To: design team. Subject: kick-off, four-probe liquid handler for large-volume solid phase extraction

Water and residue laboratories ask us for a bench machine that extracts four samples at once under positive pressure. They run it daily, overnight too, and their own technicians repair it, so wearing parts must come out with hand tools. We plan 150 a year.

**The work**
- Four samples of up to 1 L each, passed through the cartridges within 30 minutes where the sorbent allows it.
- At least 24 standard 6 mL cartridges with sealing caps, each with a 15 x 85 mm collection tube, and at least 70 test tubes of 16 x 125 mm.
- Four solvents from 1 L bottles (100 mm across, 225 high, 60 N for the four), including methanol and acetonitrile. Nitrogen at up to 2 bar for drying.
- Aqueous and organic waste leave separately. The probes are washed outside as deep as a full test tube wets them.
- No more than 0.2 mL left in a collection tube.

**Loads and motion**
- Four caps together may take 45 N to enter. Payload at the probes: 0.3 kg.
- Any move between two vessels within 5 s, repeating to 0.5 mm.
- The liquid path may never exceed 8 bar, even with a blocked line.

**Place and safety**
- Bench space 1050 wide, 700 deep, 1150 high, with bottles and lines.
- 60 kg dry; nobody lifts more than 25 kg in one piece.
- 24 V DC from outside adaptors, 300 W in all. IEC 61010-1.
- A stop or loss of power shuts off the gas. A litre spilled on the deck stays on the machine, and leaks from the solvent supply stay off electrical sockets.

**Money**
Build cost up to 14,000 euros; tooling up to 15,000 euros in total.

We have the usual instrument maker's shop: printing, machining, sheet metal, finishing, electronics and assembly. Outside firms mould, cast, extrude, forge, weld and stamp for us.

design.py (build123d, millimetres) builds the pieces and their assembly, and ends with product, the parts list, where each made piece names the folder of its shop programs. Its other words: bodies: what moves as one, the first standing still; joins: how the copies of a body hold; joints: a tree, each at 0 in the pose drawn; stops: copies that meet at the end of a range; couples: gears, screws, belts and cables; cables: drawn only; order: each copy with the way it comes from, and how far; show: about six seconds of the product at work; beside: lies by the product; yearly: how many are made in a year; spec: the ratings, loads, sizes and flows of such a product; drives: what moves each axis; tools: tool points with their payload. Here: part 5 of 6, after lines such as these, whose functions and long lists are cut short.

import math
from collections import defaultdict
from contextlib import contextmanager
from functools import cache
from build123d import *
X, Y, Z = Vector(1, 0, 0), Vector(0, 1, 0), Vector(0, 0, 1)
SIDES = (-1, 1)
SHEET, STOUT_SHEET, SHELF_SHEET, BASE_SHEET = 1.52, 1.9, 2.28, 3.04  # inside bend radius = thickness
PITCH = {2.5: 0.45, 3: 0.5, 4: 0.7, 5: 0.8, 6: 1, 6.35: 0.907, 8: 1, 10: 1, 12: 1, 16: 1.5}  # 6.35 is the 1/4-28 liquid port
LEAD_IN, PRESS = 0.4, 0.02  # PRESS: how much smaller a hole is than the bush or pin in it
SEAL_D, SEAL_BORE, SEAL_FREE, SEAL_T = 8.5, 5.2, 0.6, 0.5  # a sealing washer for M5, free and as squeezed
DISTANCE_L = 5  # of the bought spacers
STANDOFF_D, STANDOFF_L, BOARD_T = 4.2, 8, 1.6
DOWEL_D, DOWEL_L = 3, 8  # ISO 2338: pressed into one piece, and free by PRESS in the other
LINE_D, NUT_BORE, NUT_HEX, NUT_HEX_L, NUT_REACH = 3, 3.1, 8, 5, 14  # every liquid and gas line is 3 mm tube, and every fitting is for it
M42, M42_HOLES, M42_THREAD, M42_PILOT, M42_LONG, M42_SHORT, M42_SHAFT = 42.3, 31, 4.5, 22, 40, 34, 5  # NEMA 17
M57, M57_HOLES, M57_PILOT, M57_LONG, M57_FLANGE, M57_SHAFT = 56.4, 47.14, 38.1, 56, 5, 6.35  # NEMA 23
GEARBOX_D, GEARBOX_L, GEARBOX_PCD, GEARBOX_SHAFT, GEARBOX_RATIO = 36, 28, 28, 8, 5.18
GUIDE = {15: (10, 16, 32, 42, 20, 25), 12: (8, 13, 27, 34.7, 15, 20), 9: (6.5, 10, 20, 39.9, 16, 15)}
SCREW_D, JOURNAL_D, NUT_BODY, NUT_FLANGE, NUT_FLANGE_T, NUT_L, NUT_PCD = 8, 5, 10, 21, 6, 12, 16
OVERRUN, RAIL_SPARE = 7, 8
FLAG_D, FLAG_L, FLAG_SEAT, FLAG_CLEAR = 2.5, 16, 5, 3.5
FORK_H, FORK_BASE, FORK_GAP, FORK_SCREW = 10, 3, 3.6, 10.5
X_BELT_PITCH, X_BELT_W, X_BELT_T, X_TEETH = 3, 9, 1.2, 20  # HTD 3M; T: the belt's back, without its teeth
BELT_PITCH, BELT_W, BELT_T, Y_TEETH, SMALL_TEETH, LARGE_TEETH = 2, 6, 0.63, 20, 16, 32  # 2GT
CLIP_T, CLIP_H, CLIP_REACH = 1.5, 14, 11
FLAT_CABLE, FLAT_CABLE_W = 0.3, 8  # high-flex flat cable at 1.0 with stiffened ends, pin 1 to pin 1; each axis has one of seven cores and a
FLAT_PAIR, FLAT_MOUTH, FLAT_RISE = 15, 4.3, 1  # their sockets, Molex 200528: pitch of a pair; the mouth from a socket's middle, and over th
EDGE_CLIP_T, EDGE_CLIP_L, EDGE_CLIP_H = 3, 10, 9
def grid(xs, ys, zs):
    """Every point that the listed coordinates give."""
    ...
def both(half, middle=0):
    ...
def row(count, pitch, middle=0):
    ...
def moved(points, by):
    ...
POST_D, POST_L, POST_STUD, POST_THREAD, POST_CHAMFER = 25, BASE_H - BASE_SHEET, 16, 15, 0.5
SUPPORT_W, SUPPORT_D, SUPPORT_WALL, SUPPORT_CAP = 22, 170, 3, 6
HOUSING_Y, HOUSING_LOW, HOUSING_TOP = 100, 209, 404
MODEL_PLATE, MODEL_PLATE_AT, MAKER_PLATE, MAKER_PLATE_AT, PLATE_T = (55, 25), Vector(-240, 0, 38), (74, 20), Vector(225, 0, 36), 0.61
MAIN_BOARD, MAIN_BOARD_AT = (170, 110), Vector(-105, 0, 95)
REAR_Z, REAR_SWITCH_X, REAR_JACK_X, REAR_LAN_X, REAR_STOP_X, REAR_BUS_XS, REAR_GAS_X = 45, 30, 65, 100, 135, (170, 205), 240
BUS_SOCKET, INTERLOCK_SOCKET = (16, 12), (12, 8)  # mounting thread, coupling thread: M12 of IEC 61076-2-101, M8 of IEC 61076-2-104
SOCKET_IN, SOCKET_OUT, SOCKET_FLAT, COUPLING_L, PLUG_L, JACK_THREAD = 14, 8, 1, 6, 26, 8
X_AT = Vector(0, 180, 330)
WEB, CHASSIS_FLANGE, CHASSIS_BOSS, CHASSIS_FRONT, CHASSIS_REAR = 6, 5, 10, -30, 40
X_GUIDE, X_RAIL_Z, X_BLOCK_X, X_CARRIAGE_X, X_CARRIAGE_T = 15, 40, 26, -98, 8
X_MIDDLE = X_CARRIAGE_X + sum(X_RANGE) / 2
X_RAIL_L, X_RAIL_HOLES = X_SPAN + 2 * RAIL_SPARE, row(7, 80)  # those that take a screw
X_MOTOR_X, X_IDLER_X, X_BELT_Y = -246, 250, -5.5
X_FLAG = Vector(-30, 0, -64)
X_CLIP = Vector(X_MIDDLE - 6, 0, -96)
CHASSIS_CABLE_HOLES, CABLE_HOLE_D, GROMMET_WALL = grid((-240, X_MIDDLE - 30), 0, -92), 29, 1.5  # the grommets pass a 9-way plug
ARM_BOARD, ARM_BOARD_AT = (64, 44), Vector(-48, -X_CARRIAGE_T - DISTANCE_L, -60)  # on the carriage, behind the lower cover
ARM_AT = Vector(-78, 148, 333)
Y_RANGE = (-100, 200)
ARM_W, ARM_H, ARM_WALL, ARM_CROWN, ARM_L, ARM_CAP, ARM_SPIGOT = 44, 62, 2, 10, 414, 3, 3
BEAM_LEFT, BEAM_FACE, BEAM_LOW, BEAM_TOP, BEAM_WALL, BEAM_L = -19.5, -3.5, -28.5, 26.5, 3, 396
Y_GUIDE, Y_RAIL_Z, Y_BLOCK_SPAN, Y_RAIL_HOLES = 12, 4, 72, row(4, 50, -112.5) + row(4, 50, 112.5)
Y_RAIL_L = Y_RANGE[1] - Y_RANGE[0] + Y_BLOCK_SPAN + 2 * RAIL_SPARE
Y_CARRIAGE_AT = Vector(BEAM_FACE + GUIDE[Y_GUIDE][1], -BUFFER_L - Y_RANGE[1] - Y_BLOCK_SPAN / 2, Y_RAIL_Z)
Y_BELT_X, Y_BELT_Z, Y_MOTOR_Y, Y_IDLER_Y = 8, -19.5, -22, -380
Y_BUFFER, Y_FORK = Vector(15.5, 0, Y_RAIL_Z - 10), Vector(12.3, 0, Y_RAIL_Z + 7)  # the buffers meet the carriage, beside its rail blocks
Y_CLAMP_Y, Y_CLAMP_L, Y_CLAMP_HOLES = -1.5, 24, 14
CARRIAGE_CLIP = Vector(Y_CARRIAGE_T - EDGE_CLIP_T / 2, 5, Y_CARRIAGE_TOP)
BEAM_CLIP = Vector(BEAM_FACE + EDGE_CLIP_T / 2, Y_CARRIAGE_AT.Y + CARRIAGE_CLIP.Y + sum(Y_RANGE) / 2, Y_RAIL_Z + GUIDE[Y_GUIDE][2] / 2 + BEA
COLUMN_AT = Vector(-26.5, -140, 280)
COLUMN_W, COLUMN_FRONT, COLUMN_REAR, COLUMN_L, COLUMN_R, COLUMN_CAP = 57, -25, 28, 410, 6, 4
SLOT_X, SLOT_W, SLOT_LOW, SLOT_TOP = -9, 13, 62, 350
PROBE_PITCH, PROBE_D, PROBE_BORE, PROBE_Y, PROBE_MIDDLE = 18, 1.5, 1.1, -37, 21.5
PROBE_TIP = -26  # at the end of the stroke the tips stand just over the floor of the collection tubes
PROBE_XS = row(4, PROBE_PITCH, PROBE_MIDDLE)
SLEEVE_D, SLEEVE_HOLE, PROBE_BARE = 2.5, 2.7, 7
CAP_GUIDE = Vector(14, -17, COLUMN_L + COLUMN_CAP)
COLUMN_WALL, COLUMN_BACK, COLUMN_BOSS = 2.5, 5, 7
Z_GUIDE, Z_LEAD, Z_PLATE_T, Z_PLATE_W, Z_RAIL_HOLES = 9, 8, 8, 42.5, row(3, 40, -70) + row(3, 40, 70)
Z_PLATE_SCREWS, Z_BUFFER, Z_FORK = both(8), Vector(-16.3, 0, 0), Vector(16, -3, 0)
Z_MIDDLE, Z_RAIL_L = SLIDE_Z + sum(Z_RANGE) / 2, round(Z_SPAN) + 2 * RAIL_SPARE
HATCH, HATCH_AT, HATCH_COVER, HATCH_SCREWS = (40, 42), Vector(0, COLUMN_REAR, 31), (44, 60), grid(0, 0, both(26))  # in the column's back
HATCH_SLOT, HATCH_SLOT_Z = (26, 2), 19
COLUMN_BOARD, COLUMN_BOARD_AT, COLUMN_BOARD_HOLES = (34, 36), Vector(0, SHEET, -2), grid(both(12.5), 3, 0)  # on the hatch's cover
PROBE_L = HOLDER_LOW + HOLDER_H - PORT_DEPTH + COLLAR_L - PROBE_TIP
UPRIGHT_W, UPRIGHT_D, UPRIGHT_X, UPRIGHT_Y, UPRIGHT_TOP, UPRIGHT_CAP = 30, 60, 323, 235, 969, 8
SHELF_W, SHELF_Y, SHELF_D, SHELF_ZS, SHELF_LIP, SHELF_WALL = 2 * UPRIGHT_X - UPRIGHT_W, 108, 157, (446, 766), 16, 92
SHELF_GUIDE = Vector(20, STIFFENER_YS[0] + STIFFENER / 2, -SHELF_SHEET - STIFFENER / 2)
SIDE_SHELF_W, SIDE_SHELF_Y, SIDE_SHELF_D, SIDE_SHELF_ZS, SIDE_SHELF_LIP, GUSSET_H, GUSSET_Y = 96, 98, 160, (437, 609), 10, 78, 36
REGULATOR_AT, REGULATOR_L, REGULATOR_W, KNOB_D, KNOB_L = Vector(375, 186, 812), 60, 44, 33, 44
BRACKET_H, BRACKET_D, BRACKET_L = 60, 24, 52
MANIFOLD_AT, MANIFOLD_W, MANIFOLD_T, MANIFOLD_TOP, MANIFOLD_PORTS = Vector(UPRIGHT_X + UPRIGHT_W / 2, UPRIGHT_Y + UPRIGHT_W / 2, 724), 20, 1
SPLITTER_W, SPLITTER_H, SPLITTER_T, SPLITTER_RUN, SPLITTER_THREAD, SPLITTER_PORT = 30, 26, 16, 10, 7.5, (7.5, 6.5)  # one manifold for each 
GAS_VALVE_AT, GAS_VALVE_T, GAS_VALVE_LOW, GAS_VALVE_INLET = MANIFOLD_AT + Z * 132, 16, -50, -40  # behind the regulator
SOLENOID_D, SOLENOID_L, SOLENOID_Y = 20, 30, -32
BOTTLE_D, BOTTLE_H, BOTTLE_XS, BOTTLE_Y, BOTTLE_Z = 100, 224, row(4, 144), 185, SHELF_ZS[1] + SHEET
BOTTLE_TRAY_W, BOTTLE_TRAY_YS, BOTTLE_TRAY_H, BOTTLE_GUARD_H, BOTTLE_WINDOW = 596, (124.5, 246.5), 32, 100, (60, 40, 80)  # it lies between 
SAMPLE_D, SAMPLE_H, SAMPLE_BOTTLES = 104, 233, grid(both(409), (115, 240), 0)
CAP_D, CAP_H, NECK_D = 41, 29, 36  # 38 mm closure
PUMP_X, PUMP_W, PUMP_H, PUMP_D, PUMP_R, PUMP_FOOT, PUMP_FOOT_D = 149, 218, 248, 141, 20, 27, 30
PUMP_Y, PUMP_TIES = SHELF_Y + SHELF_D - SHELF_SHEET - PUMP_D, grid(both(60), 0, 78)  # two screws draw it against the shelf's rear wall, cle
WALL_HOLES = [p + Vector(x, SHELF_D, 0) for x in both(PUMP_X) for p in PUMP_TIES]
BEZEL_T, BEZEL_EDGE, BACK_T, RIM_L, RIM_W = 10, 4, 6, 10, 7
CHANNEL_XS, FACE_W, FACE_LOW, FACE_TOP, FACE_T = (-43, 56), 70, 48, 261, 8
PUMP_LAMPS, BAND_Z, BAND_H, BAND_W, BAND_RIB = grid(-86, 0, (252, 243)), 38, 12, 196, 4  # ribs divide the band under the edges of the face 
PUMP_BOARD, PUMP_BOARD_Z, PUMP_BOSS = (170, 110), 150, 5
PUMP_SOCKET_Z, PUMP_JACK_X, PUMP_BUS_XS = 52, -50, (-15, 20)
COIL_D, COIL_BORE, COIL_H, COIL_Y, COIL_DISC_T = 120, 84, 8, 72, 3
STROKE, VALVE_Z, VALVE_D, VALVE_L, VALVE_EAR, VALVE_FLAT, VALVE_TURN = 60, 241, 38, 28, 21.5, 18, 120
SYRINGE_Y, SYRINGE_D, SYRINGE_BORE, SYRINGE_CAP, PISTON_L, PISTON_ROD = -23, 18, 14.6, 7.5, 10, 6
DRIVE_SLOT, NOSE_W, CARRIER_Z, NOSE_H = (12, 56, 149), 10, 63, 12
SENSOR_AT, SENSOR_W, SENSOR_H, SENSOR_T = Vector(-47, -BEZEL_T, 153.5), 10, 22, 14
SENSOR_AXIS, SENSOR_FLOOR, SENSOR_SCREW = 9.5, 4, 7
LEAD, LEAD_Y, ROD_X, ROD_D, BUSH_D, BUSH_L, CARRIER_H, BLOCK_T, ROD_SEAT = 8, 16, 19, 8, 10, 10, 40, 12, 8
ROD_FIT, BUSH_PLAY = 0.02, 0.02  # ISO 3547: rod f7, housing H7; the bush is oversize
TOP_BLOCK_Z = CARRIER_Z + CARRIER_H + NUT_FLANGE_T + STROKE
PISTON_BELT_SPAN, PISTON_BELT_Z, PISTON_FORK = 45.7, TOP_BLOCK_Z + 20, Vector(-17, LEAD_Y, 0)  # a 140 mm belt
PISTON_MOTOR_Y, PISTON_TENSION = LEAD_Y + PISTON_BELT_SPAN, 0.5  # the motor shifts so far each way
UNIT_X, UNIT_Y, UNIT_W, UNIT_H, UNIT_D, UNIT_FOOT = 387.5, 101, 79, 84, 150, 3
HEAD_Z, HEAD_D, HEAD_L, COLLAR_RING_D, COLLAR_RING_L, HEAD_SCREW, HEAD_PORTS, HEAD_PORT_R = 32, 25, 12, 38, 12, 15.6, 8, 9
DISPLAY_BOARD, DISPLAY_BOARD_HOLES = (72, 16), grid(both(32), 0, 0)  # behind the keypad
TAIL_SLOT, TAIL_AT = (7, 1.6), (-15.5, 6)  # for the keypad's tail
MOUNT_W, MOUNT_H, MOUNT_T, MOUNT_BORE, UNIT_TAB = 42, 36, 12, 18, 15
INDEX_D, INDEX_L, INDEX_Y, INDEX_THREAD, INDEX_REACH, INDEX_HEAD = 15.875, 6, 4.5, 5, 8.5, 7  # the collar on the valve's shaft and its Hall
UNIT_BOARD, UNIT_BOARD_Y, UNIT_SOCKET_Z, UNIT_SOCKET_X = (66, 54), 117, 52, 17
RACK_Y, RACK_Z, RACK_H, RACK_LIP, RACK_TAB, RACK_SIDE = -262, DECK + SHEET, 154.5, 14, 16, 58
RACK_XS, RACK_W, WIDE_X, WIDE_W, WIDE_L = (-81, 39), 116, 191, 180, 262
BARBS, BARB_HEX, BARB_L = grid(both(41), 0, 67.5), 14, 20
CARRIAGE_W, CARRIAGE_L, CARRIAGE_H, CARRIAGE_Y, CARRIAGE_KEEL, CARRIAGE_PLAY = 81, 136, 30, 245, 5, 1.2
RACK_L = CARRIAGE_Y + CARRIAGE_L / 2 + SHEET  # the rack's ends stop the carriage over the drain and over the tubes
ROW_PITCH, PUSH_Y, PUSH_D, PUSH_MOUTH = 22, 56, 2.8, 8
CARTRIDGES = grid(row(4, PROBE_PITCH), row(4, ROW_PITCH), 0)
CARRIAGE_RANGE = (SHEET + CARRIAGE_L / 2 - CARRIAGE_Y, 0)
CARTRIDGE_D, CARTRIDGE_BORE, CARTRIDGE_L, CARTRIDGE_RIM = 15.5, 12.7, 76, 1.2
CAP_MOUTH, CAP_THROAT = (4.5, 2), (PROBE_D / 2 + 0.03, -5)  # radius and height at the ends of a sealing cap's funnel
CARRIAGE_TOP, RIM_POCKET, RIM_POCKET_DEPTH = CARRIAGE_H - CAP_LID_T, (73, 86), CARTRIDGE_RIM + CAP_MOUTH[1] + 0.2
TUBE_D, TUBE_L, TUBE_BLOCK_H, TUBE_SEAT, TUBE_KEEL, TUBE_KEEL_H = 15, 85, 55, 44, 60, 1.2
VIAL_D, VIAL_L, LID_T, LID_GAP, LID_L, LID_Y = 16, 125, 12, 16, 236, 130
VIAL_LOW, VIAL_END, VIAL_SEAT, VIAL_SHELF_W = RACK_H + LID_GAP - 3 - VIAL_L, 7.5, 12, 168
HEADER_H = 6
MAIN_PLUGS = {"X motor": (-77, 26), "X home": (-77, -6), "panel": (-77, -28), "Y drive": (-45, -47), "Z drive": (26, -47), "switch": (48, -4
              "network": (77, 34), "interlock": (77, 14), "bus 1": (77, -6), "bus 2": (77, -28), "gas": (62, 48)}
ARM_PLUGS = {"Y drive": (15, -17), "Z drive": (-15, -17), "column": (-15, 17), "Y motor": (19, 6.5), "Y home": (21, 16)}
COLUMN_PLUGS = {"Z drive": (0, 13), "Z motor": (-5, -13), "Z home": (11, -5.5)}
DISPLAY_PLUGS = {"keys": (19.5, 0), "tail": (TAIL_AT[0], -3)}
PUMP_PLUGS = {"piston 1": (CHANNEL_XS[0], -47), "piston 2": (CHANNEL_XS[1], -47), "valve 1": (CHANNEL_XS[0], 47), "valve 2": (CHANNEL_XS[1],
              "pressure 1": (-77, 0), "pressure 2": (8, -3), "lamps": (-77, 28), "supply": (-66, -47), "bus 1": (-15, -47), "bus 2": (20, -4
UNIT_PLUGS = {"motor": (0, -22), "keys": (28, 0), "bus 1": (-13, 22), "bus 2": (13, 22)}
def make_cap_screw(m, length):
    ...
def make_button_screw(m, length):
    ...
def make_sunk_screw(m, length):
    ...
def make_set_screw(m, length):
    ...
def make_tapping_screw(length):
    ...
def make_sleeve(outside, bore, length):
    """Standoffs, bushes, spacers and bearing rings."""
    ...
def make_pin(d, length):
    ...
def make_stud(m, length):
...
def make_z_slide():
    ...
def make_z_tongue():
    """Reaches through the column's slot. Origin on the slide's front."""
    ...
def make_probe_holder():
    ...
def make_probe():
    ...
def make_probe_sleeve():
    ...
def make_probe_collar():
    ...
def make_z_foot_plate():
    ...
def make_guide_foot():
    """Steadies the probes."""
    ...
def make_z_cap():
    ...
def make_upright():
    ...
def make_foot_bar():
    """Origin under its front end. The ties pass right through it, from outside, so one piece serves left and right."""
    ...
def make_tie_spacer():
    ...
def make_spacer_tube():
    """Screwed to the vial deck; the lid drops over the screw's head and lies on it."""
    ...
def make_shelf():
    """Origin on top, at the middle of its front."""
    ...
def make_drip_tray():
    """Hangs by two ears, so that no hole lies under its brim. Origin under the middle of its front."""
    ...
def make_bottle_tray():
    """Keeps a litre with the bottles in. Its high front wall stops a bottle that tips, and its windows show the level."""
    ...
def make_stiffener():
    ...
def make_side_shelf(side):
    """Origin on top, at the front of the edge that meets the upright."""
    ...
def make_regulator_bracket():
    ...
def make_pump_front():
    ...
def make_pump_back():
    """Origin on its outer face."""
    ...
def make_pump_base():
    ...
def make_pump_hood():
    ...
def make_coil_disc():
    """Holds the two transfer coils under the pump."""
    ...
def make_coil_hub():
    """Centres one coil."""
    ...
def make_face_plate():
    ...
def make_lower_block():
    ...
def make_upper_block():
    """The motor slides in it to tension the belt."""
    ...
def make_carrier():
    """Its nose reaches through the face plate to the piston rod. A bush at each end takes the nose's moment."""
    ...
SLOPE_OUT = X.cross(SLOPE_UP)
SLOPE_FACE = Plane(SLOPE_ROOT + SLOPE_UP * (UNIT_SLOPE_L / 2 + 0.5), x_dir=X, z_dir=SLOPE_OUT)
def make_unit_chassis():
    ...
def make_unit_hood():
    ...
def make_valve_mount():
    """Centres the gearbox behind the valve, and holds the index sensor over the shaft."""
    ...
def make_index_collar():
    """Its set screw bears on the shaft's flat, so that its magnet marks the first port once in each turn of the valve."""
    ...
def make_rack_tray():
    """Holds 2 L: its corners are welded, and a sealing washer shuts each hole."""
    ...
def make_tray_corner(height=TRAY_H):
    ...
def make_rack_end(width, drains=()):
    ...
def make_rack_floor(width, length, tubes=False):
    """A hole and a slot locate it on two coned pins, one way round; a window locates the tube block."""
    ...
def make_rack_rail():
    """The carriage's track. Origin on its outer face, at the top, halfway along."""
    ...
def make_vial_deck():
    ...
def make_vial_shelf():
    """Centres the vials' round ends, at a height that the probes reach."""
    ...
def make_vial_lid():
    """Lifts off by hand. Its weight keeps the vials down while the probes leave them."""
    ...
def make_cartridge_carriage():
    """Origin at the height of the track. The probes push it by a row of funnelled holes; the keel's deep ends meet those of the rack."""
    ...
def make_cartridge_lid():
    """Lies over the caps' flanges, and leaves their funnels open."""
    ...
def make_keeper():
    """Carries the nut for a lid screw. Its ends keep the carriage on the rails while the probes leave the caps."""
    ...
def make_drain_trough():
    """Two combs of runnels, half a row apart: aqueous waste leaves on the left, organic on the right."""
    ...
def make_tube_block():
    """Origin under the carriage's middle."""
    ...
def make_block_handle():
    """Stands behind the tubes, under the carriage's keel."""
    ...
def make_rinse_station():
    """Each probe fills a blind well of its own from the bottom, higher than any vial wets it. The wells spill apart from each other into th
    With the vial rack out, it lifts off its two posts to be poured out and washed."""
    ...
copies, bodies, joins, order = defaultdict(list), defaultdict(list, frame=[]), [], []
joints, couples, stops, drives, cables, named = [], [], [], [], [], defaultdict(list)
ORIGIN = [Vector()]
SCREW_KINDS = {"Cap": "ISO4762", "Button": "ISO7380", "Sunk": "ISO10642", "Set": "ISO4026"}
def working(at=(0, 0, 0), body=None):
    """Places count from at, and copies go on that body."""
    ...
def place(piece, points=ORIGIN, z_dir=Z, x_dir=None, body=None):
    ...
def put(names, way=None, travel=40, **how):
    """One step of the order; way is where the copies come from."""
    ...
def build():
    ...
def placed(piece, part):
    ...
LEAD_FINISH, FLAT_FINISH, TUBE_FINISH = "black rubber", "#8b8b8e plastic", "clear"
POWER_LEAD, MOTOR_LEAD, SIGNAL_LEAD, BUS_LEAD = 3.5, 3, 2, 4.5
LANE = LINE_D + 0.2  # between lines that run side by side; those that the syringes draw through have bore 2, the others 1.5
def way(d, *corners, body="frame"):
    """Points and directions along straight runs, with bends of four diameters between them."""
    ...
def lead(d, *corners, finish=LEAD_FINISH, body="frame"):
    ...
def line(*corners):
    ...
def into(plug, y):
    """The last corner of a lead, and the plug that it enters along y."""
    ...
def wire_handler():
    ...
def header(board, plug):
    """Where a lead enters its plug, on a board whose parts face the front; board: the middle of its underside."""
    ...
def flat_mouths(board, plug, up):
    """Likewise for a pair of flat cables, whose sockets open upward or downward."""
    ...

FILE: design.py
def wire_arm():
    """Each flat cable lies between two latching sockets, so it is changed by itself. Motors and sensors have round leads, which do not move."""
    main = MAIN_BOARD_AT + Vector(0, HOUSING_Y + SUPPORT_D - STANDOFF_L, HOUSING_LOW)
    arm, column = X_AT + Vector(X_CARRIAGE_X, -GUIDE[X_GUIDE][1], 0) + ARM_BOARD_AT, COLUMN_AT + HATCH_AT + COLUMN_BOARD_AT - Y * STANDOFF_L
    # Four lie on each other through the chassis and round the rolling loop, and pass under the X carriage to the arm board
    hole, y, reach = CHASSIS_CABLE_HOLES[1] + X_AT, X_AT.Y - 8, CLIP_REACH - 1
    ends = [pair for axis in ("Y drive", "Z drive") for pair in zip(flat_mouths(main, MAIN_PLUGS[axis], -1), flat_mouths(arm, ARM_PLUGS[axis], -1))]
    for (start, end), layer in zip(ends, row(4, -FLAT_CABLE)):
        z, under, over, low = hole.Z + layer, X_AT.Z + X_CLIP.Z - reach + layer, X_AT.Z + X_FLAG.Z - reach - layer, end.Z - 6 + layer
        fixed = way(FLAT_CABLE, start, (start.X, start.Y, z), (start.X, 226, z), (hole.X, 210, z), (hole.X, y, z), (hole.X + 14, y, under), (X_MIDDLE, y, under))
        x = X_CARRIAGE_X - 10
        moving = way(FLAT_CABLE, (X_CARRIAGE_X + 4, y, over), (x, y, over), (x, y - 14, low), (end.X, y - 14, low), (end.X, end.Y, low), end, body="arm")
        cables.append({"d": FLAT_CABLE, "finish": FLAT_FINISH, "through": fixed + moving})
    plug, motor = header(arm, ARM_PLUGS["Y motor"]), ARM_AT + Y_PLATE_AT + Vector(2 - M42 / 2, 0, -M42_LONG - 4)
    lead(MOTOR_LEAD, plug, (plug.X, motor.Y, plug.Z), (plug.X, motor.Y, motor.Z), motor, body="arm")
    plug, sensor, over = header(arm, ARM_PLUGS["Y home"]), ARM_AT + Y_FORK + Vector(FORK_SCREW + 1.5, -1.5, 3.5), ARM_AT.Z + BEAM_TOP + 4
    lead(SIGNAL_LEAD, plug, plug - Y * 9, (plug.X, ARM_AT.Y - 8, over), (sensor.X, sensor.Y, over), sensor, body="arm")
    # In the arm the Z drive's pair stands on edge, so that it carries itself above belt and carriage, and rolls on a radius of 25 times its thickness
    clips = [ARM_AT + clip + Z * (EDGE_CLIP_H - FLAT_CABLE_W / 2) for clip in (BEAM_CLIP, Y_CARRIAGE_AT + CARRIAGE_CLIP)]
    for start, end, layer in zip(flat_mouths(arm, ARM_PLUGS["column"], 1), flat_mouths(column, COLUMN_PLUGS["Z drive"], 1), both(FLAT_CABLE / 2)):
        near, far = clips[0] + X * layer, clips[1] - X * layer
        radius, fold = (far.X - near.X) / 2, (near.Y + far.Y - EDGE_CLIP_L) / 2 - (Y_RANGE[1] - Y_RANGE[0]) / 4 - OVERRUN
        x, y = X_CARRIAGE_X - 8 + layer, ARM_AT.Y - 18
        through = way(FLAT_CABLE, start, start + Z * 8, (x, y, start.Z + 26), (x, y, over - layer), (near.X, y, over - layer), (near.X, y - 18, near.Z), (near.X, fold, near.Z), body="arm")
        through += [["arm", Vector(near.X + radius, fold - radius, (near.Z + far.Z) / 2), X], ["arm", Vector(far.X, fold, far.Z), Y]]
        side, y, z = ARM_AT.X + ARM_W / 2 + 5 - layer, far.Y + 15 - layer, ARM_AT.Z + 10
        back, slot = COLUMN_AT.Y + COLUMN_REAR + SHEET + 2 - layer, COLUMN_AT.Z + HATCH_AT.Z + HATCH_SLOT_Z
        through += way(FLAT_CABLE, far - Y * EDGE_CLIP_L / 2, (far.X, y, far.Z), (far.X + 7, y, z), (side, y, z), (side, back, z), (end.X, back, z), (end.X, back, slot), (end.X, end.Y, slot), end, body="column")
        cables.append({"d": FLAT_CABLE, "finish": FLAT_FINISH, "through": through})
    with working(COLUMN_AT):
        motor_plug, home_plug = [header(column - COLUMN_AT, COLUMN_PLUGS[name]) for name in ("Z motor", "Z home")]
        lane, top, sensor = COLUMN_WALL + 1.8 - COLUMN_W / 2, SLOT_TOP + Z_PLATE_T + M42_LONG + 7.5, Z_FORK + Vector(0, FORK_SCREW + 3.5, SLOT_TOP - 1.5)
        lead(MOTOR_LEAD, motor_plug, motor_plug + Vector(-5, -12, 3), (-17, 4, 60), (lane, 17, 84), (lane, 17, top), (-8, 17, top), body="column")
        lead(SIGNAL_LEAD, home_plug, home_plug + Vector(0, -7, 3), (13, 9, 56), (sensor.X, 19.5, 75), (sensor.X, 19.5, sensor.Z), sensor, body="column")


def wire_pump():
    plugs = {name: Vector(u, PUMP_D - BACK_T - PUMP_BOSS - BOARD_T - HEADER_H, PUMP_BOARD_Z + v) for name, (u, v) in PUMP_PLUGS.items()}
    for name, x, depth in (("supply", PUMP_JACK_X, 13), ("bus 1", PUMP_BUS_XS[0], SOCKET_IN), ("bus 2", PUMP_BUS_XS[1], SOCKET_IN)):
        lead(POWER_LEAD, (x, PUMP_D - depth, PUMP_SOCKET_Z), (x, 104, PUMP_SOCKET_Z), *into(plugs[name], 104))
    for n, x in enumerate(CHANNEL_XS, 1):
        motor = Vector(x, BEZEL_T + PISTON_MOTOR_Y + M42 / 2 - 2, TOP_BLOCK_Z - M42_LONG - 4.5)
        lead(MOTOR_LEAD, motor, motor + Y * 8, *into(plugs[f"piston {n}"], 114))
        motor = Vector(x, BEZEL_T + M42_SHORT + 4.5, VALVE_Z + 2 - M42 / 2)
        lead(MOTOR_LEAD, motor, motor - Z * 13, motor + Vector(0, 45, -13), *into(plugs[f"valve {n}"], 110))
        fork = PISTON_FORK + Vector(x - 3, BEZEL_T + 6.5, TOP_BLOCK_Z - 1.5)
        lead(SIGNAL_LEAD, fork, fork + Vector(-10, 0, -2), (fork.X - 10, 80, fork.Z - 2), *into(plugs[f"home {n}"], 108))
        cell = Vector(x + SENSOR_AT.X, 0, SENSOR_AT.Z)
        lead(SIGNAL_LEAD, cell, cell + Y * 70, *into(plugs[f"pressure {n}"], 108))
    for k, leg in enumerate(lamp + X * x for lamp in PUMP_LAMPS for x in both(1.25)):
        lead(1, leg + Y * 7.5, leg + Y * (80 - 3 * k), *into(plugs["lamps"] + Z * (3 - 2 * k), 106 - 3 * k))


def wire_selector():
    plugs = {name: Vector(u, UNIT_BOARD_Y + v, UNIT_FOOT + STANDOFF_L + BOARD_T + HEADER_H) for name, (u, v) in UNIT_PLUGS.items()}
    motor = Vector(0, SHEET + MOUNT_T + GEARBOX_L + M42_SHORT + 2, HEAD_Z + M42 / 2 - 2)
    lead(MOTOR_LEAD, motor, motor + Z * 16, (0, plugs["motor"].Y + 3, motor.Z + 16), plugs["motor"])
    index, plug = Vector(0, SHEET + INDEX_Y, HEAD_Z + MOUNT_H / 2 + INDEX_HEAD), plugs["motor"] + X * 8
    lead(1, index, index + Z * 3, (plug.X, 30, index.Z + 3), (plug.X, plug.Y, index.Z + 3), plug)
    (u, v), keys, behind = DISPLAY_PLUGS["keys"], plugs["keys"], STANDOFF_L + BOARD_T
    plug = SLOPE_FACE.from_local_coords((u, -v, -behind - HEADER_H))
    lead(SIGNAL_LEAD, plug, plug - SLOPE_OUT * 10, (keys.X, 60, 66), (keys.X, keys.Y, 66), keys)
    (u, v), over, inside = TAIL_AT, DISPLAY_BOARD[1] / 2 + 2.5, -behind - FLAT_RISE
    tail = [(v, 0), (v, -3.5), (over, -5.5), (over, inside), (FLAT_MOUTH - DISPLAY_PLUGS["tail"][1], inside)]  # the keypad's own, over the board's upper edge
    lead(FLAT_CABLE, *[SLOPE_FACE.from_local_coords((u, *corner)) for corner in tail], finish=FLAT_FINISH)
    for name, x in zip(("bus 1", "bus 2"), both(UNIT_SOCKET_X)):
        socket = Vector(x, UNIT_D - SOCKET_IN, UNIT_SOCKET_Z)
        lead(SIGNAL_LEAD, socket, socket - Y * 12, socket - Y * 12 - Z * 16, plugs[name] + Z * 17, plugs[name])


def bus_lead(first, last, *between):
    """From socket to socket behind the riser; between: x and z of its corners."""
    y = UPRIGHT_Y + UPRIGHT_D / 2 + 65
    first, last = moved((first, last), Y * SOCKET_OUT)
    put(place("Bus plug", (first, last), Y), Y, 15)
    lead(BUS_LEAD, first + Y * PLUG_L, (first.X, y, first.Z), *[(x, y, z) for x, z in between], (last.X, y, last.Z), last + Y * PLUG_L, finish=FLAT_FINISH)


def wire_riser():
    handler = grid(REAR_BUS_XS, HOUSING_Y + SUPPORT_D, HOUSING_LOW + REAR_Z)
    pumps = [Vector(x + u, PUMP_Y + PUMP_D, SHELF_ZS[0] + PUMP_SOCKET_Z) for x in both(PUMP_X) for u in PUMP_BUS_XS]
    units = {(s, k): grid([s * (UNIT_X + u) for u in both(UNIT_SOCKET_X)], UNIT_Y + UNIT_D, z + UNIT_SOCKET_Z) for s in SIDES for k, z in enumerate(SIDE_SHELF_ZS)}
    lane, across = UPRIGHT_X + 14, SHELF_ZS[1] - 8
    bus_lead(handler[0], pumps[3], (handler[0].X, handler[0].Z + 40), (lane, handler[0].Z + 40), (lane, SHELF_ZS[0] + 4), (pumps[3].X, SHELF_ZS[0] + 4))
    bus_lead(pumps[2], pumps[1])
    bus_lead(handler[1], units[1, 0][1], (lane + 6, handler[1].Z), (lane + 6, SIDE_SHELF_ZS[0] + 12), (units[1, 0][1].X, SIDE_SHELF_ZS[0] + 12))
    for s in SIDES:
        low, high = units[s, 0][0], units[s, 1][1]
        bus_lead(low, high, (s * lane, low.Z), (s * lane, SIDE_SHELF_ZS[1] + 12), (high.X, SIDE_SHELF_ZS[1] + 12))
    left, right = units[-1, 1][0], units[1, 1][0]
    bus_lead(right, left, (lane, right.Z), (lane, across), (-lane, across), (-lane, left.Z))
    put(place("Bus terminator", moved((pumps[0], units[-1, 0][1]), Y * SOCKET_OUT), Y), Y, 15)  # in the last socket of each chain
    socket, coil = REAR_GAS + Vector(0, HOUSING_Y + SUPPORT_D + SOCKET_OUT, HOUSING_LOW), GAS_VALVE_AT + Vector(GAS_VALVE_T + 18, SOLENOID_D / 2, SOLENOID_Y)
    put(place("Gas valve plug", [socket], Y), Y, 15)
    back, out = UPRIGHT_Y + UPRIGHT_D / 2 + 3, socket.Y + PLUG_L + 14
    lead(MOTOR_LEAD, coil, coil + Y * 14, (UPRIGHT_X, back, coil.Z), (UPRIGHT_X, back, socket.Z + 90), (UPRIGHT_X, out, socket.Z + 20), *into(socket + Y * PLUG_L, out))


GAP_X, SOLVENT_LANE = UPRIGHT_X + UPRIGHT_W / 2 + 7, UPRIGHT_Y + UPRIGHT_D / 2 + DISTANCE_L + 33  # between upright and selection unit; behind the riser


def head_port(unit, k=None):
    """Where a line enters an inlet of a selection valve, or its common port."""
    hole = Vector() if k is None else HEAD_HOLES[k]
    return unit + Vector(hole.X, -COLLAR_RING_L - HEAD_L - HEAD_NUT_L, HEAD_Z + hole.Y)


def gas_line(unit, s, lower):
    """From the manifold to a selection valve; those on the left pass behind the riser."""
    start, port = MANIFOLD_AT + Vector(MANIFOLD_T / 2, MANIFOLD_W / 2 + NUT_HEX_L, MANIFOLD_PORTS[2 * (s < 0) + lower]), head_port(unit, GAS_PORT)
    x, y, low, fore = s * (GAP_X - LANE), start.Y + 12 + LANE * lower, port.Z - 8, port.Y - (12 if s > 0 else 32)
    line(start, (start.X, y, start.Z), (x, y, start.Z - 25 * (s > 0)), (x, y, low), (x, fore, low), *into(port, fore))


def solvent_lines(units):
    """Each bottle feeds its manifold, and that the same inlet of all four selection valves."""
    for k, (x, manifold) in enumerate(zip(BOTTLE_XS, moved(WALL_HOLES, Vector(0, SHELF_Y + DISTANCE_L, SHELF_ZS[1])))):
        inlet, top = manifold + Vector(0, SPLITTER_RUN, SPLITTER_H / 2 + NUT_HEX_L), BOTTLE_Z + BOTTLE_H + 14
        line((x, BOTTLE_Y, BOTTLE_Z + 3), (x, BOTTLE_Y, top), (x, BOTTLE_Y + 40, top), (inlet.X, inlet.Y, top - 70), inlet)
        for unit, s, lower in units:
            near = k if s < 0 else 3 - k  # how many bottles stand nearer to this side
            start, port = manifold + Vector(s * (1 - 2 * lower) * SPLITTER_PORT[0], SPLITTER_T + NUT_HEX_L, s * SPLITTER_PORT[1]), head_port(unit, SOLVENT_PORTS[k])
            y, down, z, fore = SOLVENT_LANE + LANE * (2 * near + lower), s * (GAP_X + LANE * lower), unit.Z + 56 - LANE * near, port.Y - 12 - 4 * near
            line(start, (start.X, y, start.Z), (down, y, start.Z), (down, y, z), (s * GAP_X, UNIT_Y + UNIT_D + 10, z), (s * GAP_X, fore, z), *into(port, fore))


def lay_liquid_lines():
    """Each channel: the four solvents, its sample and drying gas, selection valve, pump valve, pressure sensor, coil, probe."""
    units = [(Vector(s * UNIT_X, UNIT_Y, SIDE_SHELF_ZS[not lower]), s, lower) for s, lower in ((-1, False), (-1, True), (1, True), (1, False))]
    samples = [SAMPLE_BOTTLES[k] for k in (1, 0, 2, 3)]
    channels = [(pump, pump + x) for pump in both(PUMP_X) for x in CHANNEL_XS]
    solvent_lines(units)
    for k, ((unit, s, lower), sample, (pump, x), probe, eye) in enumerate(zip(units, samples, channels, PROBE_XS, GUIDE_EYES)):
        head, inlet, shift = head_port(unit), head_port(unit, SAMPLE_PORT), LANE * (not lower)
        post, mast, top, under = s * (UPRIGHT_X + 4 + shift), UPRIGHT_Y - UPRIGHT_D / 2 - 9, SAMPLE_H + 14 + shift, unit.Z - 16
        line(sample + Z * 3, sample + Z * top, (post, mast, top), (post, mast, under), (post, UNIT_Y - 10, under), (inlet.X, head.Y - 22, under), *into(inlet, head.Y - 22))
        gas_line(unit, s, lower)
        valve, eave = Vector(x, PUMP_Y + BEZEL_T + SYRINGE_Y, SHELF_ZS[0] + VALVE_Z), SHELF_ZS[1] - SHELF_LIP + 4 + shift
        (feed, outlet), reach = [Vector(w.X, 0, w.Y) for w in PORT_WAYS[1:]], PORT_FLOOR + NUT_REACH
        line(head, head - Y * 28, (post - s * 6, SHELF_Y - 9, head.Z), (post - s * 6, SHELF_Y - 9, eave), (x + 31, SHELF_Y - 3, eave), valve + feed * 38, valve + feed * reach)
        cell, ends = Vector(x + SENSOR_AT.X, PUMP_Y - SENSOR_AXIS, SHELF_ZS[0] + SENSOR_AT.Z), Z * (SENSOR_FLOOR + NUT_REACH)
        line(valve + outlet * reach, valve + outlet * 38, (cell.X, cell.Y, valve.Z), cell + ends)
        side, layer, under = (-1, 1)[k % 2], SHELF_ZS[0] + PUMP_FOOT - COIL_H * (k % 2 + 0.5), SHELF_ZS[0] + PUMP_FOOT - 3
        end, coil = pump + side * PUMP_W / 2, Vector(pump, PUMP_Y + COIL_Y, layer)
        start = coil + Vector(side * 0.28, -0.96, 0) * COIL_D / 2
        line(cell - ends, (cell.X, cell.Y, under), (end, cell.Y, under), (end, cell.Y + 3, SHELF_ZS[0] + 3), (start.X + side * 22, cell.Y + 3, SHELF_ZS[0] + 3), (start.X, cell.Y + 3, layer), start)
        # Between the guides on shelf and column each line is a retractile spiral, which takes up the travel above the column; drawn straight
        held = SHELF_GUIDE + Vector(eye.X, SHELF_Y, SHELF_ZS[1] + eye.Y)
        fixed = way(LINE_D, coil - X * s * COIL_D / 2, (held.X, coil.Y, layer), (held.X, coil.Y, held.Z), (held.X, SHELF_Y - 6, held.Z))
        with working(COLUMN_AT):
            over, nut = CAP_GUIDE + eye + Z * 16, Vector(probe, PROBE_Y, PROBE_TIP + PROBE_L + NUT_REACH)
            moving = way(LINE_D, over + Y * 25, over, over - Z * 36, body="column") + way(LINE_D, nut + Z * 20, nut, body="slide")
        cables.append({"d": LINE_D, "finish": TUBE_FINISH, "through": fixed + moving})
    # Drying gas: regulator, solenoid valve, manifold
    elbow, under = REGULATOR_AT + GAS_OUT + Vector(0, -9, 14), REGULATOR_AT.Z - BRACKET_H / 2 - 14
    inlet, outlet = [GAS_VALVE_AT + Vector(p.Z, p.X, p.Y) + out * NUT_HEX_L for p, out in zip(GAS_VALVE_PORTS, (-Y, -Z))]
    line(elbow, elbow + Z * 12, (inlet.X, elbow.Y, elbow.Z + 12), (inlet.X, elbow.Y, under), (inlet.X, inlet.Y - 13, under), *into(inlet, inlet.Y - 13))
    line(outlet, MANIFOLD_AT + Vector(MANIFOLD_T / 2, 0, MANIFOLD_TOP + NUT_HEX_L))


def lay_cables():
    wire_handler()
    wire_arm()
    for x in both(PUMP_X):
        with working((x, PUMP_Y, SHELF_ZS[0])):
            wire_pump()
    for at in grid(both(UNIT_X), UNIT_Y, SIDE_SHELF_ZS):
        with working(at):
            wire_selector()
    wire_riser()
    lay_liquid_lines()


if __name__ == "__main__":
    build()
    assembly = Compound(children=[
        *placed("Base", make_base()),  # Base
        *placed("Foot post", make_foot_post()),  # Foot post
        *placed("Base rib", make_base_rib()),  # Base rib
        *placed("Rack tray", make_rack_tray()),  # Rack tray
        *placed("Left support", make_support(-1)),  # Left support
        *placed("Right support", make_support(1)),  # Right support
        *placed("Support cap", make_support_cap()),  # Support cap
        *placed("X chassis", make_x_chassis()),  # X chassis
        *placed("Tensioner", make_tensioner()),  # Tensioner
        *placed("Buffer block", make_buffer_block()),  # Buffer block
        *placed("X carriage", make_x_carriage()),  # X carriage
        *placed("X belt jaw", make_x_jaw()),  # X belt jaw
        *placed("Belt clamp", make_belt_clamp()),  # Belt clamp
        *placed("Upper cover", make_upper_cover()),  # Upper cover
        *placed("Lower cover", make_lower_cover()),  # Lower cover
        *placed("Rear panel", make_rear_panel()),  # Rear panel
        *placed("Panel film", make_panel_film()),  # Panel film
        *placed("Model plate", make_name_plate(MODEL_PLATE)),  # Model plate
        *placed("Maker plate", make_name_plate(MAKER_PLATE)),  # Maker plate
        *placed("Main board", make_main_board()),  # Main board
        *placed("Panel board", make_panel_board()),  # Panel board
        *placed("Pump board", make_pump_board()),  # Pump board
        *placed("Selector board", make_selector_board()),  # Selector board
        *placed("Y root", make_y_root()),  # Y root
        *placed("Y motor plate", make_y_motor_plate()),  # Y motor plate
        *placed("Y beam", make_y_beam()),  # Y beam
        *placed("Y tip", make_y_tip()),  # Y tip
        *placed("Y carriage", make_y_carriage()),  # Y carriage
        *placed("Y cover", make_y_cover()),  # Y cover
        *placed("Y cap", make_y_cap()),  # Y cap
        *placed("Z column", make_z_column()),  # Z column
        *placed("Z motor plate", make_z_motor_plate()),  # Z motor plate
        *placed("Z slide", make_z_slide()),  # Z slide
        *placed("Z tongue", make_z_tongue()),  # Z tongue
        *placed("Probe holder", make_probe_holder()),  # Probe holder
        *placed("Probe", make_probe()),  # Probe
        *placed("Probe sleeve", make_probe_sleeve()),  # Probe sleeve
        *placed("Probe collar", make_probe_collar()),  # Probe collar
        *placed("Z foot plate", make_z_foot_plate()),  # Z foot plate
        *placed("Guide foot", make_guide_foot()),  # Guide foot
        *placed("Z cap", make_z_cap()),  # Z cap
        *placed("Foot bar", make_foot_bar()),  # Foot bar
        *placed("Upright", make_upright()),  # Upright
        *placed("Tie spacer", make_tie_spacer()),  # Tie spacer
        *placed("Shelf", make_shelf()),  # Shelf
        *placed("Shelf stiffener", make_stiffener()),  # Shelf stiffener
        *placed("Left side shelf", make_side_shelf(-1)),  # Left side shelf
        *placed("Right side shelf", make_side_shelf(1)),  # Right side shelf
        *placed("Regulator bracket", make_regulator_bracket()),  # Regulator bracket
        *placed("Pump front", make_pump_front()),  # Pump front
        *placed("Pump back", make_pump_back()),  # Pump back
        *placed("Pump base", make_pump_base()),  # Pump base
        *placed("Pump hood", make_pump_hood()),  # Pump hood
        *placed("Coil disc", make_coil_disc()),  # Coil disc
        *placed("Coil hub", make_coil_hub()),  # Coil hub
        *placed("Face plate", make_face_plate()),  # Face plate
        *placed("Lower block", make_lower_block()),  # Lower block
        *placed("Upper block", make_upper_block()),  # Upper block
        *placed("Carrier", make_carrier()),  # Carrier
        *placed("Selector chassis", make_unit_chassis()),  # Selector chassis
        *placed("Selector hood", make_unit_hood()),  # Selector hood
        *placed("Valve mount", make_valve_mount()),  # Valve mount
        *placed("Index collar", make_index_collar()),  # Index collar
        *placed("Rack end", make_rack_end(RACK_W, BARBS)),  # Rack end
        *placed("Rack floor", make_rack_floor(RACK_W, RACK_L, tubes=True)),  # Rack floor
        *placed("Rack rail", make_rack_rail()),  # Rack rail
        *placed("Wide rack end", make_rack_end(WIDE_W)),  # Wide rack end
        *placed("Wide rack floor", make_rack_floor(WIDE_W, WIDE_L)),  # Wide rack floor
        *placed("Vial deck", make_vial_deck()),  # Vial deck
        *placed("Vial shelf", make_vial_shelf()),  # Vial shelf
        *placed("Spacer tube", make_spacer_tube()),  # Spacer tube
        *placed("Vial lid", make_vial_lid()),  # Vial lid
        *placed("Cartridge carriage", make_cartridge_carriage()),  # Cartridge carriage
        *placed("Drain trough", make_drain_trough()),  # Drain trough
        *placed("Tube block", make_tube_block()),  # Tube block
        *placed("Block handle", make_block_handle()),  # Block handle
        *placed("Rinse station", make_rinse_station()),  # Rinse station
        *placed("Base corner", make_base_corner()),  # Base corner
        *placed("Tray corner", make_tray_corner()),  # Tray corner
        *placed("Drip tray", make_drip_tray()),  # Drip tray
        *placed("Bottle tray", make_bottle_tray()),  # Bottle tray
        *placed("Deep tray corner", make_tray_corner(BOTTLE_TRAY_H)),  # Deep tray corner
        *placed("Front kerb", make_kerb("Front kerb")),  # Front kerb
        *placed("Left kerb", make_kerb("Left kerb")),  # Left kerb
        *placed("Rear kerb", make_kerb("Rear kerb")),  # Rear kerb
        *placed("Right kerb", make_kerb("Right kerb")),  # Right kerb
        *placed("Y belt clamp", make_belt_clamp(Y_CLAMP_L, Y_CLAMP_HOLES)),  # Y belt clamp
        *placed("Hatch cover", make_hatch_cover()),  # Hatch cover
        *placed("Arm board", make_arm_board()),  # Arm board
        *placed("Column board", make_column_board()),  # Column board
        *placed("Display board", make_display_board()),  # Display board
        *placed("Cartridge lid", make_cartridge_lid()),  # Cartridge lid
        *placed("Keeper", make_keeper()),  # Keeper
        *placed("X motor", make_motor_57()),  # X motor
        *placed("X rotor", make_rotor_57()),  # X rotor
        *placed("Stepper", make_motor_42(M42_LONG)),  # Stepper
        *placed("Stepper rotor", make_rotor_42(M42_LONG)),  # Stepper rotor
        *placed("Valve motor", make_motor_42(M42_SHORT)),  # Valve motor
        *placed("Valve motor rotor", make_rotor_42(M42_SHORT)),  # Valve motor rotor
        *placed("Z motor", make_motor_42(M42_LONG, SCREW_D, open_cover=True)),  # Z motor
        *placed("Z screw", make_z_screw()),  # Z screw
        *placed("Z nut", make_lead_nut()),  # Z nut
        *placed("Gearmotor", make_gearmotor()),  # Gearmotor
        *placed("Gearmotor output", make_gearmotor_output()),  # Gearmotor output
        *placed("Piston screw", make_piston_screw()),  # Piston screw
        *placed("Piston nut", make_lead_nut()),  # Piston nut
        *placed("X rail", make_rail(X_GUIDE, X_RAIL_L)),  # X rail
        *placed("X rail block", make_rail_block(X_GUIDE)),  # X rail block
        *placed("Y rail", make_rail(Y_GUIDE, Y_RAIL_L)),  # Y rail
        *placed("Y rail block", make_rail_block(Y_GUIDE)),  # Y rail block
        *placed("Z rail", make_rail(Z_GUIDE, Z_RAIL_L)),  # Z rail
        *placed("Z rail block", make_rail_block(Z_GUIDE)),  # Z rail block

        *placed("X pulley", make_pulley(X_TEETH, X_BELT_PITCH, X_BELT_W, M57_SHAFT)),  # X pulley
        *placed("Y pulley", make_pulley(Y_TEETH, BELT_PITCH, BELT_W, M42_SHAFT)),  # Y pulley
        *placed("Small pulley", make_pulley(SMALL_TEETH, BELT_PITCH, BELT_W, M42_SHAFT)),  # Small pulley
        *placed("Large pulley", make_pulley(LARGE_TEETH, BELT_PITCH, BELT_W, JOURNAL_D)),  # Large pulley
        *placed("X idler", make_idler(X_TEETH, X_BELT_PITCH, X_BELT_W, 4)),  # X idler
        *placed("X idler hub", make_idler_hub(X_BELT_W, 4, WEB - X_BELT_Y)),  # X idler hub
        *placed("Y idler", make_idler(Y_TEETH, BELT_PITCH, BELT_W, 3)),  # Y idler
        *placed("Y idler hub", make_idler_hub(BELT_W, 3, Y_BELT_Z - Y_IDLER_AT.Z)),  # Y idler hub
        *placed("X belt", make_belt((X_TEETH, X_TEETH), X_BELT_PITCH, X_IDLER_X - X_MOTOR_X, X_BELT_W, X_BELT_T)),  # X belt
        *placed("Y belt", make_belt((Y_TEETH, Y_TEETH), BELT_PITCH, Y_MOTOR_Y - Y_IDLER_Y, BELT_W, BELT_T)),  # Y belt
        *placed("Piston belt", make_belt((LARGE_TEETH, SMALL_TEETH), BELT_PITCH, PISTON_BELT_SPAN, BELT_W, BELT_T)),  # Piston belt
        *placed("Bearing 625 outer", make_outer_ring(625)),  # Bearing 625 outer
        *placed("Bearing 625 inner", make_inner_ring(625)),  # Bearing 625 inner
        *placed("Bearing 695 outer", make_outer_ring(695)),  # Bearing 695 outer
        *placed("Bearing 695 inner", make_inner_ring(695)),  # Bearing 695 inner
        *placed("Guide rod", make_pin(ROD_D - ROD_FIT, TOP_BLOCK_Z - CARRIER_Z + 2 * ROD_SEAT)),  # Guide rod
        *placed("Guide bush", make_sleeve(BUSH_D + PRESS, ROD_D + BUSH_PLAY, BUSH_L)),  # Guide bush
        *placed("Buffer", make_buffer()),  # Buffer
        *placed("Home sensor", make_home_sensor()),  # Home sensor
        *placed("Flat home sensor", make_flat_sensor()),  # Flat home sensor
        *placed("Home flag", make_pin(FLAG_D, FLAG_L)),  # Home flag
        *placed("Dowel", make_pin(DOWEL_D, DOWEL_L)),  # Dowel
        *placed("Rack pin", make_rack_pin()),  # Rack pin
        *placed("Rinse post", make_rinse_post()),  # Rinse post
        *placed("Sealing washer", make_sleeve(SEAL_D, SEAL_BORE, SEAL_FREE)),  # Sealing washer
        *placed("Lid screw", make_lid_screw()),  # Lid screw
        *placed("Board spacer", make_sleeve(6, 3.2, DISTANCE_L)),  # Board spacer
        *placed("Manifold spacer", make_sleeve(12, 4.3, DISTANCE_L)),  # Manifold spacer
        *placed("Index sensor", make_index_sensor()),  # Index sensor
        *placed("Magnet", make_magnet()),  # Magnet
        *placed("Cable clip", make_cable_clip()),  # Cable clip
        *placed("Edge clip", make_edge_clip()),  # Edge clip
        *placed("Tube guide", make_tube_guide()),  # Tube guide
        *placed("Network socket", make_network_socket()),  # Network socket
        *placed("Panel socket", make_socket(*BUS_SOCKET)),  # Panel socket
        *placed("Socket nut", make_thin_nut(BUS_SOCKET[0], 19, 3)),  # Socket nut
        *placed("Bus plug", make_round_plug(BUS_SOCKET[1])),  # Bus plug
        *placed("Bus terminator", make_round_plug(BUS_SOCKET[1])),  # Bus terminator
        *placed("Interlock socket", make_socket(*INTERLOCK_SOCKET)),  # Interlock socket
        *placed("Interlock nut", make_thin_nut(INTERLOCK_SOCKET[0], 15, 3)),  # Interlock nut
        *placed("Interlock plug", make_round_plug(INTERLOCK_SOCKET[1])),  # Interlock plug
        *placed("Gas valve socket", make_socket(*INTERLOCK_SOCKET)),  # Gas valve socket
        *placed("Gas valve plug", make_round_plug(INTERLOCK_SOCKET[1])),  # Gas valve plug
        *placed("Power jack", make_jack()),  # Power jack
        *placed("Jack nut", make_thin_nut(JACK_THREAD, 11, 2)),  # Jack nut
        *placed("Power switch", make_rocker()),  # Power switch
        *placed("Green lamp", make_led()),  # Green lamp
        *placed("Red lamp", make_led()),  # Red lamp
        *placed("Display", make_display()),  # Display
        *placed("Keypad", make_keypad()),  # Keypad
        *placed("Pump valve", make_pump_valve()),  # Pump valve
        *placed("Pump valve rotor", make_pump_valve_rotor()),  # Pump valve rotor
        *placed("Tube nut", make_tube_nut()),  # Tube nut
        *placed("Syringe head", make_syringe_head()),  # Syringe head
        *placed("Syringe barrel", make_sleeve(SYRINGE_D, SYRINGE_BORE, BARREL_L)),  # Syringe barrel
        *placed("Piston", make_piston()),  # Piston
        *placed("Thumb screw", make_thumb_screw()),  # Thumb screw
        *placed("Pressure sensor", make_pressure_sensor()),  # Pressure sensor
        *placed("Transfer coil", make_sleeve(COIL_D, COIL_BORE, COIL_H)),  # Transfer coil
        *placed("Selector body", make_selector_body()),  # Selector body
        *placed("Selector head", make_selector_head()),  # Selector head
        *placed("Selector rotor", make_selector_rotor()),  # Selector rotor
        *placed("Drain barb", make_barb()),  # Drain barb
        *placed("Regulator", make_regulator()),  # Regulator
        *placed("Regulator knob", make_regulator_knob()),  # Regulator knob
        *placed("Gas elbow", make_gas_elbow()),  # Gas elbow
        *placed("Gas valve", make_gas_valve()),  # Gas valve
        *placed("Gas manifold", make_gas_manifold()),  # Gas manifold
        *placed("Solvent manifold", make_solvent_manifold()),  # Solvent manifold
        *placed("Solvent bottle", make_bottle(BOTTLE_D, BOTTLE_H)),  # Solvent bottle
        *placed("Sample bottle", make_bottle(SAMPLE_D, SAMPLE_H)),  # Sample bottle
        *placed("Bottle cap", make_bottle_cap()),  # Bottle cap
        *placed("Cartridge", make_cartridge()),  # Cartridge
        *placed("Sealing cap", make_sealing_cap()),  # Sealing cap
        *placed("Collection tube", make_test_tube(TUBE_D, TUBE_L)),  # Collection tube
        *placed("Vial", make_test_tube(VIAL_D, VIAL_L, VIAL_END)),  # Vial
        *placed("Base foot", make_base_foot()),  # Base foot
        *placed("Riser pad", make_riser_pad()),  # Riser pad
        *placed("Pump foot", make_pump_foot()),  # Pump foot
        *placed("Stick foot", make_stick_foot()),  # Stick foot
        *placed("Slot nut", make_slot_nut()),  # Slot nut
        *placed("Slot cover", make_slot_cover()),  # Slot cover
        *placed("Upright cap", make_upright_cap()),  # Upright cap
        *placed("Foot stud", make_stud(6, POST_STUD)),  # Foot stud
        *placed("Standoff", make_sleeve(STANDOFF_D, 3, STANDOFF_L)),  # Standoff
        *placed("Clinch nut M3", make_clinch_nut(3)),  # Clinch nut M3
        *placed("Clinch nut M4", make_clinch_nut(4)),  # Clinch nut M4
        *placed("Clinch nut M5", make_clinch_nut(5)),  # Clinch nut M5
        *placed("Clinch nut M6", make_clinch_nut(6)),  # Clinch nut M6
        *placed("Square nut", make_square_nut()),  # Square nut
        *placed("Rivet", make_rivet()),  # Rivet
        *placed("Chassis grommet", make_grommet(CABLE_HOLE_D, WEB)),  # Chassis grommet
        *placed("Button screw M3x6", make_button_screw(3, 6)),  # Button screw M3x6
        *placed("Button screw M3x8", make_button_screw(3, 8)),  # Button screw M3x8
        *placed("Button screw M3x14", make_button_screw(3, 14)),  # Button screw M3x14
        *placed("Button screw M4x6", make_button_screw(4, 6)),  # Button screw M4x6
        *placed("Button screw M4x8", make_button_screw(4, 8)),  # Button screw M4x8
        *placed("Button screw M4x10", make_button_screw(4, 10)),  # Button screw M4x10
        *placed("Button screw M4x12", make_button_screw(4, 12)),  # Button screw M4x12
        *placed("Button screw M4x14", make_button_screw(4, 14)),  # Button screw M4x14
        *placed("Button screw M4x25", make_button_screw(4, 25)),  # Button screw M4x25
        *placed("Button screw M6x10", make_button_screw(6, 10)),  # Button screw M6x10
        *placed("Button screw M6x20", make_button_screw(6, 20)),  # Button screw M6x20
        *placed("Button screw M6x50", make_button_screw(6, 50)),  # Button screw M6x50
        *placed("Cap screw M3x8", make_cap_screw(3, 8)),  # Cap screw M3x8
        *placed("Cap screw M3x10", make_cap_screw(3, 10)),  # Cap screw M3x10
        *placed("Cap screw M3x12", make_cap_screw(3, 12)),  # Cap screw M3x12
        *placed("Cap screw M3x14", make_cap_screw(3, 14)),  # Cap screw M3x14
        *placed("Cap screw M3x16", make_cap_screw(3, 16)),  # Cap screw M3x16
        *placed("Cap screw M3x20", make_cap_screw(3, 20)),  # Cap screw M3x20
        *placed("Cap screw M3x35", make_cap_screw(3, 35)),  # Cap screw M3x35
        *placed("Cap screw M4x10", make_cap_screw(4, 10)),  # Cap screw M4x10
        *placed("Cap screw M4x14", make_cap_screw(4, 14)),  # Cap screw M4x14
        *placed("Cap screw M4x16", make_cap_screw(4, 16)),  # Cap screw M4x16
        *placed("Cap screw M4x20", make_cap_screw(4, 20)),  # Cap screw M4x20
        *placed("Cap screw M4x25", make_cap_screw(4, 25)),  # Cap screw M4x25
        *placed("Cap screw M5x12", make_cap_screw(5, 12)),  # Cap screw M5x12
        *placed("Cap screw M5x16", make_cap_screw(5, 16)),  # Cap screw M5x16
        *placed("Cap screw M5x20", make_cap_screw(5, 20)),  # Cap screw M5x20
        *placed("Cap screw M6x25", make_cap_screw(6, 25)),  # Cap screw M6x25
        *placed("Set screw M3x4", make_set_screw(3, 4)),  # Set screw M3x4
        *placed("Sunk screw M3x12", make_sunk_screw(3, 12)),  # Sunk screw M3x12
        *placed("Sunk screw M3x14", make_sunk_screw(3, 14)),  # Sunk screw M3x14
        *placed("Sunk screw M4x10", make_sunk_screw(4, 10)),  # Sunk screw M4x10
        *placed("Sunk screw M4x16", make_sunk_screw(4, 16)),  # Sunk screw M4x16
        *placed("Sunk screw M4x25", make_sunk_screw(4, 25)),  # Sunk screw M4x25
        *placed("Sunk screw M5x16", make_sunk_screw(5, 16)),  # Sunk screw M5x16
        *placed("Sunk screw M5x25", make_sunk_screw(5, 25)),  # Sunk screw M5x25
        *placed("Tapping screw 2.9x9.5", make_tapping_screw(9.5)),  # Tapping screw 2.9x9.5
        *placed("Tapping screw 2.9x13", make_tapping_screw(13)),  # Tapping screw 2.9x13
    ])

# ================================================================ the product
BENT, MILLED, EXTRUDED, SHEET_STEEL, ACETAL = "aluminium 5052-H32", "aluminium 6061-T6", "aluminium 6063-T6", "steel DC01", "acetal (POM)"
BASE_PAINT, FRAME_PAINT, COVER_PAINT, SHELF_PAINT, NAVY = "#b0b0ad paint", "#aaaba7 paint", "#c2c2c0 paint", "#9c9e99 paint", "#1c2340 paint"
BARE, BRIGHT, GREY, RACK_GREY, PLATE_GREY, BLACK = "aluminium", "#cdcdcf anodised", "#a5a7a3 anodised", "#9a9c97 anodised", "#96979b anodised", "#1d1b19 anodised"
WHITE, PEEK, BLACK_PLASTIC, RUBBER, STEEL, MOTOR, BOARD = "#c6c6c7 plastic", "#a08f86 plastic", "black plastic", "black rubber", "stainless steel", "#26262a paint", "green plastic"
X_MOTOR = "stepper motor NEMA 23, 1 N m, 2 A, with encoder"
STEPPER = "stepper motor NEMA 17, 0.4 N m, 1.2 A, with encoder"
VALVE_MOTOR = "stepper motor NEMA 17, 0.3 N m, 1 A, with encoder and index"
Z_MOTOR = "stepper motor NEMA 17, 0.4 N m, 1.2 A, with encoder, lead screw Tr8x8 and anti-backlash nut"
GEARMOTOR = f"stepper motor NEMA 17, 0.3 N m, 1 A, with encoder and planetary gearbox {GEARBOX_RATIO}:1"
PISTON_SCREW = "lead screw Tr8x8 with machined ends and anti-backlash nut"
X_IDLER, Y_IDLER = "toothed idler 3M, 20 teeth, with ball bearings", "toothed idler 2GT, 20 teeth, with ball bearings"
PUMP_VALVE, SYRINGE = "three-port rotary valve, PEEK and ceramic, 8 bar", "glass syringe 10 mL, stroke 60, PTFE seal"
SELECTOR, REGULATOR = "eight-way selection valve with sprung rotor seal", "gas pressure regulator 0 to 2 bar"


def made(material, finish):
    return {"material": material, "finish": finish}


def bought(what, finish=None, **more):
    return {"bought": what, **({"finish": finish} if finish else {}), **more}


def tapped(points, along, m, depth, male=False):
    return [{"male": male, "d": m, "pitch": PITCH[m], "from": p, "to": p + along * depth} for p in points]


def bottle_neck(top, male):
    return [{"male": male, "d": NECK_D, "pitch": 4.2, "from": [0, 0, top], "to": [0, 0, top - 16]}]


def socket_threads(thread, coupling):
    return tapped(ORIGIN, -Z, thread, 9, True) + tapped([Z * SOCKET_OUT], -Z, coupling, COUPLING_L)


def plug_thread(coupling):
    return tapped(ORIGIN, -Z, coupling, COUPLING_L - 0.2, True)


def guide(size):
    return f"miniature linear guide, size {size}, rail tapped from below"


def listed(pieces):
    """Gives each made piece its folder, and adds the screws that the assembly uses."""
    for name, piece in pieces.items():
        if "bought" not in piece:
            piece["folder"] = name.lower().replace(" ", "_")
    for name in copies.keys() - pieces.keys():
        kind, _, size = name.split()
        pieces[name] = bought(f"{SCREW_KINDS.get(kind, 'TAPPING')} {size}")
    return pieces


def every(name, value):
    return {f"{name} {n}": value for n in range(1, 5)}


PROBES_AT = COLUMN_AT + Vector(PROBE_MIDDLE, PROBE_Y, PROBE_TIP)
OVER_RACK, PUSH_ROW = RACK_XS[0] - PROBES_AT.X, RACK_Y + CARRIAGE_Y - PUSH_Y - PROBES_AT.Y
FIRST_ROW, ON_CARRIAGE = PUSH_ROW + PUSH_Y + CARTRIDGES[0].Y, RACK_Z + RACK_H + CARRIAGE_TOP - PROBES_AT.Z
CAP_SEAT = CAP_THROAT[1] + (SLEEVE_D / 2 - CAP_THROAT[0]) * (CAP_MOUTH[1] - CAP_THROAT[1]) / (CAP_MOUTH[0] - CAP_THROAT[0])  # where a probe's sleeve would meet the funnel
PUSH_DIP, CAP_DIP = ON_CARRIAGE - 14, ON_CARRIAGE - RIM_POCKET_DEPTH + CARTRIDGE_RIM + CAP_SEAT + 0.5 - PROBE_BARE
DRAWN, DOSE, PORT_STEP = CARRIAGE_RANGE[0] + 1, 18, 360 / HEAD_PORTS  # DOSE: 3 mL
VALVE_AT = Vector(CHANNEL_XS[0] - PUMP_X, PUMP_Y + BEZEL_T + SYRINGE_Y, SHELF_ZS[0] + VALVE_Z)
FEED, OUTLET = [VALVE_AT + Vector(w.X, 0, w.Y) * (PORT_FLOOR + 8) for w in PORT_WAYS[1:]]

product = {
    "name": "Four-probe liquid handler for large-volume solid phase extraction",
    "yearly": 150,
    "pieces": listed({
        "Base": made(BENT, BASE_PAINT),
        "Foot post": made(MILLED, BARE),
        "Base rib": made(MILLED, BARE),
        "Rack tray": made(BENT, RACK_GREY),
        "Left support": made(EXTRUDED, FRAME_PAINT),
        "Right support": made(EXTRUDED, FRAME_PAINT),
        "Support cap": made(ACETAL, "#8a8a88 plastic"),
        "X chassis": made(EXTRUDED, BLACK),
        "Tensioner": made(MILLED, BLACK),
        "Buffer block": made(MILLED, BLACK),
        "X carriage": made(MILLED, BLACK),
        "X belt jaw": made(MILLED, BLACK),
        "Belt clamp": made("stainless steel 304", STEEL),
        "Upper cover": made(BENT, COVER_PAINT),
        "Lower cover": made(BENT, COVER_PAINT),
        "Rear panel": made(BENT, COVER_PAINT),
        "Panel film": made("PET", "#9a9b9c plastic"),
        "Model plate": made(BENT, PLATE_GREY),
        "Maker plate": made(BENT, PLATE_GREY),
        "Main board": made("FR4", BOARD),
        "Panel board": made("FR4", BOARD),
        "Pump board": made("FR4", BOARD),
        "Selector board": made("FR4", BOARD),
        "Y root": made(MILLED, GREY),
        "Y motor plate": made(MILLED, GREY),
        "Y beam": made(EXTRUDED, BARE),
        "Y tip": made(MILLED, BARE),
        "Y carriage": made(MILLED, BARE),
        "Y cover": made(EXTRUDED, FRAME_PAINT),
        "Y cap": made(MILLED, FRAME_PAINT),
        "Z column": made(EXTRUDED, GREY),
        "Z motor plate": made(MILLED, BLACK),
        "Z slide": made(MILLED, BLACK),
        "Z tongue": made(MILLED, BRIGHT),
        "Probe holder": made(MILLED, BRIGHT),
        "Probe": made("stainless steel 316", STEEL),
        "Probe sleeve": made("stainless steel 316", STEEL),
        "Probe collar": made("stainless steel 316", STEEL),
        "Z foot plate": made(MILLED, GREY),
        "Guide foot": made(ACETAL, WHITE),
        "Z cap": made(MILLED, GREY),
        "Foot bar": made(MILLED, GREY),
        "Upright": made(EXTRUDED, GREY),
        "Tie spacer": made(MILLED, BARE),
        "Shelf": made(BENT, SHELF_PAINT),
        "Shelf stiffener": made(MILLED, GREY),
        "Left side shelf": made(BENT, SHELF_PAINT),
        "Right side shelf": made(BENT, SHELF_PAINT),
        "Regulator bracket": made(SHEET_STEEL, SHELF_PAINT),
        "Pump front": made("PP", WHITE),
        "Pump back": made("PP", WHITE),
        "Pump base": made(SHEET_STEEL, NAVY),
        "Pump hood": made(SHEET_STEEL, NAVY),
        "Coil disc": made("PP", WHITE),
        "Coil hub": made("PP", WHITE),
